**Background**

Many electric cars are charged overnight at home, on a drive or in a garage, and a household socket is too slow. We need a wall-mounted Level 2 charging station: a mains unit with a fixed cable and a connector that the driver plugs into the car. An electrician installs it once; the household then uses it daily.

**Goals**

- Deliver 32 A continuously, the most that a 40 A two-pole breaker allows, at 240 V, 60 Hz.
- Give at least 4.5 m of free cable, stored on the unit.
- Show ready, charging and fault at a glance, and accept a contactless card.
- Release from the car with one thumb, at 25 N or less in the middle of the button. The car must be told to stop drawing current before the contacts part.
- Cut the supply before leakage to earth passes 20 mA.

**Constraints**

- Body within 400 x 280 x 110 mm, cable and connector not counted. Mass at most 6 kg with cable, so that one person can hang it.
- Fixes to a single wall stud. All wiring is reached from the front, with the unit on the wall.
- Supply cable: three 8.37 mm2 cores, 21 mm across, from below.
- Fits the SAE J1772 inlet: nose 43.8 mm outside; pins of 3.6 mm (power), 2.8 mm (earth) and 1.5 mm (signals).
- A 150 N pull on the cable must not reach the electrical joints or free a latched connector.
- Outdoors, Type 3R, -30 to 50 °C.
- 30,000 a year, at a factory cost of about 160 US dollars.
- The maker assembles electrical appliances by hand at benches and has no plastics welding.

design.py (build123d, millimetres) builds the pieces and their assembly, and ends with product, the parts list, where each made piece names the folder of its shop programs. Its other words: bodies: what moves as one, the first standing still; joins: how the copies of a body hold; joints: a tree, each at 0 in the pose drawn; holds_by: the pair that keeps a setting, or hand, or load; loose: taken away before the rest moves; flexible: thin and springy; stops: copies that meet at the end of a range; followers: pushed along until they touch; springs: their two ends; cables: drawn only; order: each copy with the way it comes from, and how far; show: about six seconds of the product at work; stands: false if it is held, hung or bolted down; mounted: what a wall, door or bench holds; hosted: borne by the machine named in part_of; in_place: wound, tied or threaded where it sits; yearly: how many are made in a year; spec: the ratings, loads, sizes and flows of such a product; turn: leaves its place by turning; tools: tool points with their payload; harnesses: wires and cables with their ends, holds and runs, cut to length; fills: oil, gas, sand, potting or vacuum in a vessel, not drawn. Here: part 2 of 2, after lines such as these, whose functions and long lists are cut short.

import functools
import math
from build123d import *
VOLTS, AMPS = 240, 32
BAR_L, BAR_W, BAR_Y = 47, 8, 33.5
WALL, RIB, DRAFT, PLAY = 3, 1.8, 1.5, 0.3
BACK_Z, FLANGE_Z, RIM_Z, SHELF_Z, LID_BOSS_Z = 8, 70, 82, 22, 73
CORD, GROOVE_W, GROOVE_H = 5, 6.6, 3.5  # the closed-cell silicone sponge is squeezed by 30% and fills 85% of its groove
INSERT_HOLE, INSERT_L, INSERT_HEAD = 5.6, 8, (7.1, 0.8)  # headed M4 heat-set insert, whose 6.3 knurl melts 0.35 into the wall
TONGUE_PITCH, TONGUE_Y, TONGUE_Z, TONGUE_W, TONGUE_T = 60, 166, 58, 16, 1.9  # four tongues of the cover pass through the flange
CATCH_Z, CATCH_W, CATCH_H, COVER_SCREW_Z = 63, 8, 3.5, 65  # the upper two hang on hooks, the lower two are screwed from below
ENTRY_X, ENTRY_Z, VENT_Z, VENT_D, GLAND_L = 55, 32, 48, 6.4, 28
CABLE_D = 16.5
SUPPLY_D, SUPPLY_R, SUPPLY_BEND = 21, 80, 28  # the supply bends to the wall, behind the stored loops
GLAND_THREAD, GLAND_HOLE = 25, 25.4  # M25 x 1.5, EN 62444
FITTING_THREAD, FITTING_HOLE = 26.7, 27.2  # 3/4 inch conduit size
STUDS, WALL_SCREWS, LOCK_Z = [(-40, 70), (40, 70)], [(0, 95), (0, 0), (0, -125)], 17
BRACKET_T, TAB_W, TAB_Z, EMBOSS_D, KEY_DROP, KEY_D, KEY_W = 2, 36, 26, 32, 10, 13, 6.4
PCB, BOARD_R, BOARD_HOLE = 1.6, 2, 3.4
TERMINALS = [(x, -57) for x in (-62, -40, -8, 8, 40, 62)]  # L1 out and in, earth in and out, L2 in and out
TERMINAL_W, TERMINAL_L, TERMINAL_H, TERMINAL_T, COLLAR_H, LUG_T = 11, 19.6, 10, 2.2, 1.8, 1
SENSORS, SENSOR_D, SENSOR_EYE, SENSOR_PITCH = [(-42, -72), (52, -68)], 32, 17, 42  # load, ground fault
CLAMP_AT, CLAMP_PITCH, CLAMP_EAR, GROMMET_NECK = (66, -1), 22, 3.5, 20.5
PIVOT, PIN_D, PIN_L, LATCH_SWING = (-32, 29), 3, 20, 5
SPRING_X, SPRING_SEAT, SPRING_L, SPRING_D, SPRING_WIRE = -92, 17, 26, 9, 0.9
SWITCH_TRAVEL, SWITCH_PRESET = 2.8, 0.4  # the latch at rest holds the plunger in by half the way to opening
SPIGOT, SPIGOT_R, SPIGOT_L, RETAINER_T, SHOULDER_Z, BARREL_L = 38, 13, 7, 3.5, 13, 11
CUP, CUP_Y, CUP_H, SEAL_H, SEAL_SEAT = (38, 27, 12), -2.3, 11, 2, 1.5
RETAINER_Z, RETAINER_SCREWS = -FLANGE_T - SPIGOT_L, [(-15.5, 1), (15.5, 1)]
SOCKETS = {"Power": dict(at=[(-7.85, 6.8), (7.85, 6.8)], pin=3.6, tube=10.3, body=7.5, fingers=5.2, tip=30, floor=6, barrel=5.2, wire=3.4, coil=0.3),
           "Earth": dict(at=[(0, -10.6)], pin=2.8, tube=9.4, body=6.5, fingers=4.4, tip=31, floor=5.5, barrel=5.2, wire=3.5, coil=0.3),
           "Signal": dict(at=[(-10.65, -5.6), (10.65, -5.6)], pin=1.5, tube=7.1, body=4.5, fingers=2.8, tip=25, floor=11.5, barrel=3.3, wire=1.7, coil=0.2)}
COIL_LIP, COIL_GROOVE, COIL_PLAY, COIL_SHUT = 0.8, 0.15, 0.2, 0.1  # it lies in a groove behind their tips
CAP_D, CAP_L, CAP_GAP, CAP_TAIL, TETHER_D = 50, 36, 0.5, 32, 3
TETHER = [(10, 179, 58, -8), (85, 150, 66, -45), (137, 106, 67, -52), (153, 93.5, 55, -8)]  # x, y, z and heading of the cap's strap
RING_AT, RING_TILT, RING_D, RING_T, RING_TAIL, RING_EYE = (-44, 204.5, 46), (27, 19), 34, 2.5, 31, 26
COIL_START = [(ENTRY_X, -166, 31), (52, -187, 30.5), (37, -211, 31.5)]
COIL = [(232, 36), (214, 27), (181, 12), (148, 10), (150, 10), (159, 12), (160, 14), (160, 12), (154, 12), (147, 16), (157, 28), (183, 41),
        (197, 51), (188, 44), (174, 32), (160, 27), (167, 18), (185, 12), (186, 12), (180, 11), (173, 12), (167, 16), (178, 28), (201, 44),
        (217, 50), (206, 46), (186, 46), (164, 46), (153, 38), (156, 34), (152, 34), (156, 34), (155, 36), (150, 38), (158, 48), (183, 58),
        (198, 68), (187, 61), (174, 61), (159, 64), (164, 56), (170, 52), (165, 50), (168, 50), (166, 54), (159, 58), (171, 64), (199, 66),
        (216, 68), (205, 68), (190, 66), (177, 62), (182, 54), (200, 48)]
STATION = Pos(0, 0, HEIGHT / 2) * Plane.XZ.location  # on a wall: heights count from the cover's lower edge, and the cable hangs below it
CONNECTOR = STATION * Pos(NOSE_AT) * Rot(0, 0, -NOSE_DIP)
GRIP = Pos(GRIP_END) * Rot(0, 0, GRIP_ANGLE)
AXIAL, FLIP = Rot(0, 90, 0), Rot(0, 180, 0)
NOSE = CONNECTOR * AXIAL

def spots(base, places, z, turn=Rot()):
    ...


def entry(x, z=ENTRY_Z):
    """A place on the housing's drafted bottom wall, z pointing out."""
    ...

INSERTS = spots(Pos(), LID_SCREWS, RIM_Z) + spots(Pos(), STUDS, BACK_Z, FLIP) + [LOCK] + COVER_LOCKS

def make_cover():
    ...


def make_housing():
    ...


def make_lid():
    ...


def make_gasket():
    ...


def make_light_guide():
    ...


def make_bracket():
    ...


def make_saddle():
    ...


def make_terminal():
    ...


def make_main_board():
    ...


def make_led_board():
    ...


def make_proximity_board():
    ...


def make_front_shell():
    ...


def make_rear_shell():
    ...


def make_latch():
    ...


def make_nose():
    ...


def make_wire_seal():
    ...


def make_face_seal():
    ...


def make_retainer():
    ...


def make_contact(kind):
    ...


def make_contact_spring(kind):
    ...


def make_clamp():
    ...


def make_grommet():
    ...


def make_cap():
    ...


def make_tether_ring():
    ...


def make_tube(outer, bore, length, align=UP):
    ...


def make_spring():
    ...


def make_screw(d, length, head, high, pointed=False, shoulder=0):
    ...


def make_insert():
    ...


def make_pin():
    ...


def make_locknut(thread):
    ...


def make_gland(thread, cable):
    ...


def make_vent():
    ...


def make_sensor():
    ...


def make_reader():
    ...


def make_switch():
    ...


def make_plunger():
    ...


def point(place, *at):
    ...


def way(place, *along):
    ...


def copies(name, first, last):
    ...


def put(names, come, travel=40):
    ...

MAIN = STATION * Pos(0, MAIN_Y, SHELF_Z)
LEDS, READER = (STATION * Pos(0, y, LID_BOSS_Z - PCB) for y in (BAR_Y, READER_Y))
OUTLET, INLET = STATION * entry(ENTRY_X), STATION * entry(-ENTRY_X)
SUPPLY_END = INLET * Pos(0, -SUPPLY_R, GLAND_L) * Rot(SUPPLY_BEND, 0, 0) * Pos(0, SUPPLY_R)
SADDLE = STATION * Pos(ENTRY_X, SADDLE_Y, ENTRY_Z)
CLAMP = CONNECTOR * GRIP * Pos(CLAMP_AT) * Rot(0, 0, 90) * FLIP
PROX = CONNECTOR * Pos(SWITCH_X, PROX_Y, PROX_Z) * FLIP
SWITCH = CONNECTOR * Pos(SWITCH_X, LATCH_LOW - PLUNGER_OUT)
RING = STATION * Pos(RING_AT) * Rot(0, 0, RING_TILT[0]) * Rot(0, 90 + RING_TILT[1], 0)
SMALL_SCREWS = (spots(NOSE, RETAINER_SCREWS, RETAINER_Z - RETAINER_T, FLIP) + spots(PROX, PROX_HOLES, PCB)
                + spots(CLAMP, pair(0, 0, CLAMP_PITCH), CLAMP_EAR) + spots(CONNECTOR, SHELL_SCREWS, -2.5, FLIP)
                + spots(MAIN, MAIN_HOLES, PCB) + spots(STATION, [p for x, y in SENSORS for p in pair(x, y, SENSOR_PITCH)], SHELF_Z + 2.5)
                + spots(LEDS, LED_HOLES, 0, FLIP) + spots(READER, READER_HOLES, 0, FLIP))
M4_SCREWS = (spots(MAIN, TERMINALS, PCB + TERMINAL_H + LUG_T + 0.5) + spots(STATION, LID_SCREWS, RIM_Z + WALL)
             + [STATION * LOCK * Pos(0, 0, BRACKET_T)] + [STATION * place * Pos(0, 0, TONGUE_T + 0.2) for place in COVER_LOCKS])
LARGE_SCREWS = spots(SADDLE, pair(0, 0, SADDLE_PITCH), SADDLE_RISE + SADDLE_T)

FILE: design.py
if __name__ == "__main__":
    small_screw, large_screw, wall_screw = make_screw(2.9, 9.5, 5.5, 2.4, True), make_screw(3.5, 13, 6.6, 2.9, True), make_screw(4.8, 38, 9.1, 4, True)
    m4_screw, stud = make_screw(4, 10, 8, 3.1), make_screw(4, 7, 10, 2.5, shoulder=BRACKET_T + 0.5)
    insert, washer, terminal = make_insert(), make_tube(9, 4.3, 0.5), make_terminal()
    power, signal, sensor = make_contact("Power"), make_contact("Signal"), make_sensor()
    tips = {kind: spots(NOSE, s["at"], s["tip"] - COIL_LIP - COIL_PLAY / 2) for kind, s in SOCKETS.items()}
    assembly = Compound(children=[
        STATION * make_bracket(),  # Wall bracket-1
        *[place * wall_screw for place in spots(STATION, WALL_SCREWS, BRACKET_T)],  # Wall screw
        STATION * make_housing(),  # Housing-1
        STATION * make_lid(),  # Inner lid-1
        STATION * make_cover(),  # Front cover-1
        STATION * Pos(0, 0, RIM_Z - GROOVE_H + CORD / 2) * make_gasket(),  # Gasket-1
        STATION * Pos(0, BAR_Y, RIM_Z) * make_light_guide(),  # Light guide-1
        *[STATION * place * insert for place in INSERTS],  # Insert
        *[place * stud for place in spots(STATION, STUDS, BACK_Z, FLIP)],  # Hanger stud
        OUTLET * make_gland(GLAND_THREAD, CABLE_D),  # Output gland-1
        OUTLET * Pos(0, 0, -WALL) * FLIP * make_locknut(GLAND_THREAD),  # Output locknut-1
        INLET * make_gland(FITTING_THREAD, SUPPLY_D),  # Supply gland-1
        INLET * Pos(0, 0, -WALL) * FLIP * make_locknut(FITTING_THREAD),  # Supply locknut-1
        STATION * entry(0, VENT_Z) * make_vent(),  # Vent-1
        SADDLE * make_saddle(),  # Cable saddle-1
        MAIN * make_main_board(),  # Main board-1
        *[place * terminal for place in spots(MAIN, TERMINALS, PCB)],  # Power terminal
        *[place * washer for place in spots(MAIN, TERMINALS, PCB + TERMINAL_H + LUG_T)],  # Spring washer
        STATION * Pos(*SENSORS[0], SHELF_Z) * sensor,  # Load sensor-1
        STATION * Pos(*SENSORS[1], SHELF_Z) * sensor,  # Ground fault sensor-1
        LEDS * make_led_board(),  # LED board-1
        READER * make_reader(),  # Card reader-1
        CONNECTOR * make_front_shell(),  # Front handle shell-1
        CONNECTOR * FLIP * make_rear_shell(),  # Rear handle shell-1
        CONNECTOR * make_latch(),  # Latch-1
        CONNECTOR * Pos(*PIVOT, -PIN_L / 2) * make_pin(),  # Pivot pin-1
        CONNECTOR * Pos(SPRING_X, SPRING_SEAT) * Rot(-90, 0, 0) * make_spring(),  # Latch spring-1
        PROX * make_proximity_board(),  # Proximity board-1
        SWITCH * make_switch(),  # Microswitch-1
        SWITCH * make_plunger(),  # Microswitch plunger-1
        NOSE * make_nose(),  # Nose-1
        NOSE * make_retainer(),  # Contact retainer-1
        NOSE * make_wire_seal(),  # Wire seal-1
        NOSE * Pos(0, 0, -SEAL_SEAT) * make_face_seal(),  # Face seal-1
        *[place * power for place in spots(NOSE, SOCKETS["Power"]["at"], 0)],  # Power contact
        NOSE * Pos(SOCKETS["Earth"]["at"][0]) * make_contact("Earth"),  # Earth contact-1
        *[place * signal for place in spots(NOSE, SOCKETS["Signal"]["at"], 0)],  # Signal contact
        *[place * make_contact_spring("Power") for place in tips["Power"]],  # Power contact spring
        tips["Earth"][0] * make_contact_spring("Earth"),  # Earth contact spring-1
        *[place * make_contact_spring("Signal") for place in tips["Signal"]],  # Signal contact spring
        CLAMP * make_clamp(),  # Cable clamp-1
        CONNECTOR * GRIP * AXIAL * make_grommet(),  # Grommet-1
        NOSE * make_cap(),  # Cap-1
        RING * make_tether_ring(),  # Tether ring-1
        *[place * small_screw for place in SMALL_SCREWS],  # Small screw
        *[place * large_screw for place in LARGE_SCREWS],  # Large screw
        *[place * m4_screw for place in M4_SCREWS],  # M4 screw
    ])

FRONT, BEHIND, BELOW = [0, -1, 0], [0, 1, 0], [0, 0, -1]
AHEAD, ASTERN, ABOVE = way(CONNECTOR, 1, 0), way(CONNECTOR, -1, 0), way(CONNECTOR, 0, 1)
MADE = {("PC V0", "white plastic"): ["Front cover", "Front handle shell", "Rear handle shell"],
        ("PC V0", "dark grey plastic"): ["Housing", "Inner lid"],
        ("PC", "#7fe01a plastic"): ["Light guide"],
        ("PA6-GF30 V0", "black plastic"): ["Nose", "Contact retainer", "Latch", "Cable clamp"],
        ("foam", "red rubber"): ["Gasket"],  # closed-cell silicone sponge
        ("silicone", "red rubber"): ["Wire seal", "Face seal"],
        ("rubber EPDM", "black rubber"): ["Grommet", "Cap", "Tether ring"],
        ("galvanised steel DX51D", "zinc steel"): ["Wall bracket", "Cable saddle"],
        ("brass C260", "tin"): ["Power terminal"],
        ("brass C260", "silver"): ["Power contact", "Earth contact", "Signal contact"],
        ("stainless steel 304", "stainless steel"): ["Latch spring"],
        ("stainless spring steel 301", "stainless steel"): ["Power contact spring", "Earth contact spring", "Signal contact spring"],
        ("FR4", "green plastic"): ["Main board", "LED board", "Proximity board"]}
CONTACTS, CONTACT_SPRINGS = ([f"{kind} {name}-{k + 1}" for kind, s in SOCKETS.items() for k in range(len(s["at"]))] for name in ("contact", "contact spring"))
SWITCH_KIND = "sealed microswitch, normally closed, 12 V 0.1 A, opens at 0.8 of 2.8 mm travel"


def thread(male, d, pitch, length):
    return [{"male": male, "d": d, "pitch": pitch, "from": [0, 0, 0], "to": [0, 0, length]}]


# Ends and holds of the wiring
def lug(k):
    return {"on": f"Power terminal-{k}", "by": "ring M4", "at": point(MAIN, *TERMINALS[k - 1], PCB + TERMINAL_H), "out": BELOW, "row": FRONT, "amps": 50}


def crimp(kind, k):
    at = point(NOSE, *SOCKETS[kind]["at"][k - 1], RETAINER_Z - BARREL_L)
    return {"on": f"{kind} contact-{k}", "by": "ferrule", "at": at, "out": ASTERN, "after": f"{kind} contact-{k}"}


def hold(by, place, *at, along):
    return {"by": by, "at": point(place, *at), "along": way(place, *along)}


def socket(ref, board="Main board-1"):
    return {"board": board, "ref": ref}


def leads(name, place):
    return {"on": name, "by": "lead", "at": point(STATION, *place, SHELF_Z + SENSOR_D - 3), "out": FRONT, "row": [1, 0, 0], "pitch": 1.8}


def past(*places):
    return [point(STATION, *at) for at in places]


def signals(a, b, nets):
    return [[net, f"{a}.{k}", f"{b}.{k}", f"AWG24 {colour}", 0.1] for k, (net, colour) in enumerate(zip(nets.split(), ("red", "white", "blue", "black")), 1)]


HELD = CONNECTOR * GRIP
LAY = Spline(*past(*COIL_START), *[point(STATION * Rot(0, 0, -30 * k), 0, -r, z) for k, (r, z) in enumerate(COIL)], point(RING, 0, 1), point(HELD, -8, 0))
LOOPS = [tuple(LAY @ (k / 250)) for k in range(1, 250)]
HARNESSES = [
    {"name": "Output cable", "after": "@connector",  # its far end passes ring, grommet and retainer before it is crimped
     "ends": {"pe": lug(4), "l1": lug(1), "l2": lug(6), "cp": socket("J7"),
              "box": hold("strip", SADDLE, 0, 19, along=(0, 1)), "grip": hold("strip", HELD, CLAMP_AT[0] + 21, CLAMP_AT[1], along=(1, 0)),
              "L2": crimp("Power", 1), "L1": crimp("Power", 2), "PE": crimp("Earth", 1), "CP": crimp("Signal", 1), "PP": crimp("Signal", 2),
              "switch": socket("J1", "Proximity board-1") | {"after": "@switch"}},
     "holds": {"saddle": hold("Cable saddle-1", SADDLE, 0, 0, along=(0, 1)), "gland": hold("Output gland-1", OUTLET, 0, 0, GLAND_L - 6, along=(0, 0, 1)),
               "grommet": hold("Grommet-1", HELD, 0, 0, along=(1, 0)), "clamp": hold("Cable clamp-1", CLAMP, 0, 0, along=(0, 1)) | {"after": "Cable clamp-1"},
               "fan": {"at": point(CONNECTOR, -72, 2), "along": AHEAD}},
     # Both lines pass through the ground fault sensor; earth and pilot must pass outside it
     "runs": [["pe", 103, *past((13, -55, 38), (30, -76, 40)), "box"], ["l2", 67, *past((55, -68, 35)), "box"],
              ["l1", 185, *past((-52, -53, 44), (-30, -53, 49), (20, -45, 49), (42, -49, 43), (49, -68, 35)), "box"],
              ["cp", 215, *past((80, 55, 58), (85, -10, 45), (82, -65, 42)), "box"],
              ["box", 19, "saddle", 47, "gland"],
              {"via": ["gland", round(LAY.length) + 15, *LOOPS, "grommet"], "dressed": True},  # not bent to shape: it hangs in loose loops between flange and wall
              ["grommet", 66.2, "clamp", 21, "grip"], {"via": ["grip", 57, "fan"], "cover": "shrink"},  # a glue-lined boot seals the jacket's end
              *[["fan", 48, end] for end in ("L1", "L2", "PE", "CP", "PP")], ["fan", 36, "switch"]],
     "cables": [{"kind": "3x5.26 + 1x1.31 EVE 600 V 105 C cable", "d": CABLE_D, "from": "box", "to": "grip",
                 "cores": [["L1_OUT", "1", "1", "black 5.26 mm2", AMPS], ["L2_OUT", "2", "2", "red 5.26 mm2", AMPS],
                           ["GND", "3", "3", "green-yellow 5.26 mm2", 0], ["CP", "4", "4", "blue 1.31 mm2", 0.02]]}],
     "wires": [*[[net, a, b, size, amps]
                 for k, (net, end, size, amps) in enumerate([("L1_OUT", "l1", "AWG10 600 V 105 C black", AMPS), ("L2_OUT", "l2", "AWG10 600 V 105 C red", AMPS),
                                                             ("GND", "pe", "AWG10 600 V green-yellow", 0), ("CP", "cp", "AWG16 600 V blue", 0.02)], 1)
                 for a, b in ((f"{end}.1", f"box.{k}"), (f"grip.{k}", f"{end.upper()}.1"))],
               ["PP", "switch.1", "PP.1", "AWG16 white", 0.02], ["GND", "switch.2", "PE.1", "AWG22 green", 0.02]]},
    {"name": "Supply cable", "after": "@connector",
     "ends": {"l1": lug(2), "l2": lug(5), "pe": lug(3), "box": hold("strip", INLET, 0, 0, -18, along=(0, 0, 1)),
              "mains": {"by": "open", "at": point(SUPPLY_END, 0, 0), "out": way(SUPPLY_END, 0, 0, -1)}},  # goes on about 1 m, to a 40 A two-pole circuit
     "holds": {"gland": hold("Supply gland-1", INLET, 0, 0, GLAND_L - 6, along=(0, 0, 1))},
     "runs": [["l1", 100, *past((*SENSORS[0], 35)), "box"], ["l2", 150, *past((30, -54, 29), (10, -66, 24), (-15, -90, 25)), "box"],
              ["pe", 115, *past((-15, -72, 38)), "box"], ["box", 40, "gland", 45, "mains"]],
     "cables": [{"kind": "3x8.37 600 V 105 C cable", "d": SUPPLY_D, "from": "mains", "to": "box",
                 "cores": [["L1", "1", "1", "black", AMPS], ["L2", "2", "2", "red", AMPS], ["GND", "3", "3", "green-yellow", 0]]}],
     "wires": [["L1", "box.1", "l1.1", "AWG8 600 V black", AMPS], ["L2", "box.2", "l2.1", "AWG8 600 V red", AMPS], ["GND", "box.3", "pe.1", "AWG8 600 V green-yellow"]]},
    {"name": "Load sensor leads", "after": "Cable saddle-1", "ends": {"board": socket("J11"), "ring": leads("Load sensor-1", SENSORS[0])},
     "runs": [["ring", 170, *past((-42, -50, 62), (-40, 50, 56)), "board"]], "wires": signals("board", "ring", "CT VREF")},
    {"name": "Ground fault leads", "after": "Cable saddle-1", "ends": {"board": socket("J10"), "ring": leads("Ground fault sensor-1", SENSORS[1])},
     "runs": [["ring", 160, *past((52, -45, 60), (52, 45, 54)), "board"]], "wires": signals("board", "ring", "GF VREF GF_TEST GND")},
    {"name": "LED harness", "after": "Cable saddle-1", "ends": {"board": socket("J8"), "lid": socket("J1", "LED board-1")},
     "runs": [["board", 130, *past((20, 95, 52), (5, 70, 58)), "lid"]], "wires": signals("board", "lid", "RED GREEN BLUE GND")},
    {"name": "Reader harness", "after": "Cable saddle-1",
     "ends": {"board": socket("J9"), "lid": {"on": "Card reader-1", "by": "JST XH 4", "at": point(READER, 0, 14, -7), "out": BEHIND, "row": [1, 0, 0],
                                             "keyed": "blue housing"}},  # told apart by colour only
     "runs": [["board", 150, *past((-28, 15, 54)), "lid"]], "wires": signals("board", "lid", "+5V TX RX GND")}]

product = {
    "name": "Level 2 wall EV charger",
    "yearly": 30000,
    "pieces": {
        **{name: {"folder": name.lower().replace(" ", "_"), "material": material, "finish": finish, "flexible": name.endswith("contact spring")}
           for (material, finish), names in MADE.items() for name in names},
        "Small screw": {"bought": "TAPPING 2.9x9.5", "finish": "stainless steel"},
        "Large screw": {"bought": "TAPPING 3.5x13", "finish": "stainless steel"},
        "Wall screw": {"bought": "TAPPING 4.8x38", "hosted": True},
        "M4 screw": {"bought": "ISO7045 M4x10", "finish": "stainless steel"},
        "Spring washer": {"bought": "DIN137 M4"},
        "Insert": {"bought": "headed heat-set insert M4x8, knurl 6.3 for a 5.6 hole", "material": "brass C360", "finish": "brass", "threads": thread(False, 4, 0.7, -INSERT_L)},
        "Pivot pin": {"bought": "ISO2338 3x20", "finish": "stainless steel"},
        "Hanger stud": {"bought": "shoulder screw M4x7, shoulder 6 x 2.5", "material": "stainless steel 304", "finish": "stainless steel", "threads": thread(True, 4, 0.7, -7)},
        "Output gland": {"bought": "cable gland M25x1.5 IP68 with seal, 13 to 18 mm", "material": "PA6", "finish": "black plastic", "threads": thread(True, GLAND_THREAD, 1.5, -11)},
        "Output locknut": {"bought": "gland locknut M25x1.5", "material": "PA6", "finish": "black plastic", "threads": thread(False, GLAND_THREAD, 1.5, 5)},
        "Supply gland": {"bought": "cable gland 3/4 NPT IP68 with seal, large body, 19 to 22 mm", "material": "PA6", "finish": "black plastic", "threads": thread(True, FITTING_THREAD, 1.81, -11)},
        "Supply locknut": {"bought": "gland locknut 3/4 NPT", "material": "PA6", "finish": "black plastic", "threads": thread(False, FITTING_THREAD, 1.81, 5)},
        "Vent": {"bought": "snap-in membrane vent IP67", "material": "TPE", "finish": "black rubber"},
        "Load sensor": {"bought": "current sensor 50 A 1:2000, with leads", "finish": "black plastic", "grams": 30},
        "Ground fault sensor": {"bought": "residual current sensor 1:1000 with 3-turn test winding, with leads", "finish": "black plastic", "grams": 30},
        "Card reader": {"bought": "RFID reader module 13.56 MHz UART 5 V 0.3 W", "finish": "blue plastic", "grams": 10},
        "Microswitch": {"bought": SWITCH_KIND, "finish": "black plastic", "grams": 1},
        "Microswitch plunger": {"bought": SWITCH_KIND, "finish": "red plastic", "grams": 0.1}},
    "bodies": {"station": ["Wall bracket-1"], "latch": ["Latch-1"], "plunger": ["Microswitch plunger-1"], "cap": ["Cap-1"]},
    "joins": [*[[name, "Housing-1", "press"] for name in copies("Insert", 1, len(INSERTS))],  # knurled, and set with heat
              *[[name, "Main board-1", "solder"] for name in copies("Power terminal", 1, 6)],
              *[[spring, contact, "clamp"] for spring, contact in zip(CONTACT_SPRINGS, CONTACTS)],  # the coil grips by its own spring
              ["Microswitch-1", "Proximity board-1", "solder"], ["Light guide-1", "Inner lid-1", "glue"],
              ["Vent-1", "Housing-1", "snap"], ["Face seal-1", "Nose-1", "press"], ["Wire seal-1", "Nose-1", "press"]],
    "joints": [{"name": "latch", "type": "hinge", "on": "station", "moves": "latch", "at": point(CONNECTOR, *PIVOT), "axis": FRONT, "range": [0, LATCH_SWING]},
               {"name": "switch", "type": "slide", "on": "station", "moves": "plunger", "at": point(SWITCH, 0, 0), "axis": way(SWITCH, 0, -1), "range": [0, SWITCH_TRAVEL - SWITCH_PRESET]},
               {"name": "cap", "type": "slide", "on": "station", "moves": "cap", "at": point(CONNECTOR, 0, 0), "axis": AHEAD, "range": [0, 45],
                "loose": True, "holds_by": ["Cap-1", "Nose-1"]}],
    "stops": [{"joint": "latch", "at": 0, "between": ["Latch-1", "Nose-1"]}, {"joint": "latch", "at": LATCH_SWING, "between": ["Latch-1", "Front handle shell-1"]}],
    "followers": [{"joint": "switch", "between": ["Microswitch plunger-1", "Latch-1"], "toward": -1}],
    "springs": [{"copy": "Latch spring-1", "from": ["station", point(CONNECTOR, SPRING_X, SPRING_SEAT)], "to": ["latch", point(CONNECTOR, SPRING_X, SPRING_SEAT + SPRING_L)]}],
    "cables": [{"d": TETHER_D, "finish": "black rubber",  # the strap's free length is EPDM cord, vulcanised into the ring's eye and to the cap's tail
                "through": [*[["station", point(RING, 0, -RING_EYE, z), way(RING, 0, 0, 1)] for z in (-RING_T, RING_T)],
                            *[["station", point(STATION, *at), way(STATION * Rot(0, 0, dip), 1, 0)] for *at, dip in TETHER],
                            ["cap", point(CONNECTOR, CAP_GAP + TETHER_D / 2, 1 - CAP_TAIL), way(CONNECTOR * Rot(0, 0, -20), 0, 1)]]}],
    "fills": [{"in": "Contact retainer-1", "of": "potting", "litres": 0.009},  # soft resin, poured over the crimps once the retainer is screwed on
              {"in": "Proximity board-1", "of": "potting", "litres": 0.0015}],  # non-slump resin on both faces, over resistors, pins and lead joints
    "harnesses": HARNESSES,
    "order": [
        *[{"group": contact, "steps": [{"put": [contact]}, {"put": [spring], "in_place": "opened"}]} for spring, contact in zip(CONTACT_SPRINGS, CONTACTS)],
        {"group": "insert", "steps": [
            {"put": ["Nose-1"]}, put("Face seal-1", AHEAD), put("Wire seal-1", ASTERN),
            *[put(f"@{contact}", ASTERN, 50) for contact in CONTACTS],
            put("Contact retainer-1", ASTERN), put(copies("Small screw", 1, 2), ASTERN), put("Latch-1", ABOVE)]},
        {"group": "switch", "steps": [{"put": ["Proximity board-1"]}, put(["Microswitch-1", "Microswitch plunger-1"], BEHIND)]},
        {"group": "connector", "steps": [
            {"put": ["Front handle shell-1"]}, put("@insert", BEHIND, 60), put("Pivot pin-1", BEHIND), put("Latch spring-1", BEHIND),
            put("@switch", BEHIND), put(copies("Small screw", 3, 4), BEHIND), put("Grommet-1", BEHIND)]},
        {"group": "board", "steps": [{"put": ["Main board-1"]}, put(copies("Power terminal", 1, 6), FRONT)]},
        {"group": "lid", "steps": [
            {"put": ["Inner lid-1"]}, put("Light guide-1", BEHIND), put(["LED board-1", "Card reader-1"], BEHIND), put(copies("Small screw", 23, 26), BEHIND)]},
        {"put": ["Housing-1"]}, put(copies("Insert", 1, 8), FRONT), put(copies("Insert", 9, 10), BEHIND), put(copies("Insert", 11, 13), BELOW),
        put(copies("Hanger stud", 1, 2), BEHIND), put(["Output gland-1", "Supply gland-1", "Vent-1"], way(OUTLET, 0, 0, 1)),
        {"put": ["Output locknut-1", "Supply locknut-1"], "path": [way(OUTLET, 0, 0, -9), [0, -80, 0]]},
        put("Gasket-1", FRONT), put("@board", FRONT, 80), put(["Load sensor-1", "Ground fault sensor-1"], FRONT, 80), put(copies("Small screw", 13, 22), FRONT, 80),
        put("Tether ring-1", [0, 0, 1]), put("@connector", [0, 0, 1], 100), put("Cable clamp-1", BEHIND), put(copies("Small screw", 5, 6), BEHIND),
        put("Rear handle shell-1", BEHIND), put(copies("Small screw", 7, 12), BEHIND), put("Cap-1", AHEAD),
        put(copies("Spring washer", 1, 6), FRONT, 60), put(copies("M4 screw", 1, 6), FRONT, 60), put("Cable saddle-1", FRONT, 60), put(copies("Large screw", 1, 2), FRONT, 70),
        put("@lid", FRONT), put(copies("M4 screw", 7, 14), FRONT),
        {"group": "mount", "steps": [{"put": ["Wall bracket-1"]}, put(copies("Wall screw", 1, 3), FRONT, 50)]},
        {"put": ["@mount"], "path": [[0, 0, -KEY_DROP], [0, 40, 0]]}, put("M4 screw-15", BELOW),  # it is the station that is lowered onto the bracket
        # The cover is hung on its hooks and swung shut, with the station on the wall
        {"put": ["Front cover-1"], "turn": {"at": point(STATION, 0, TONGUE_Y, CATCH_Z), "axis": [1, 0, 0], "angle": -3}, "path": [[0, 0, 3.2], [0, -50, 0]]},
        put(copies("M4 screw", 16, 17), BELOW)],
    "show": [{"move": {"latch": LATCH_SWING}, "seconds": 0.7}, {"move": {"cap": 45}, "seconds": 1}, {"move": {"latch": 0}, "seconds": 0.5},
             {"light": True, "seconds": 2},
             {"move": {"latch": LATCH_SWING}, "seconds": 0.7}, {"move": {"cap": 0}, "seconds": 1}, {"move": {"latch": 0}, "seconds": 0.5}],
    "stands": False,
    "mounted": ["Wall bracket-1", *copies("Wall screw", 1, 3)],
    "spec": {"volts": VOLTS, "amps": AMPS, "hz": 60, "watts": VOLTS * AMPS, "ka": 5, "watts_lost": 12, "ip": "IP54", "use": "outdoor", "celsius": [-30, 50],
             "work": [{"drive": "latch", "by": "finger", "out": "switch", "travel": 2}],
             "mates": [["Nose-1", "J1772 connector", point(CONNECTOR, 0, 0), ASTERN],
                       ["Housing-1", "gland hole M25", point(OUTLET, 0, 0), way(OUTLET, 0, 0, 1)]],
             "swap": {"pull": ASTERN, "grip": "Front handle shell-1", "release": "latch", "live": False, "tools": False}},
}
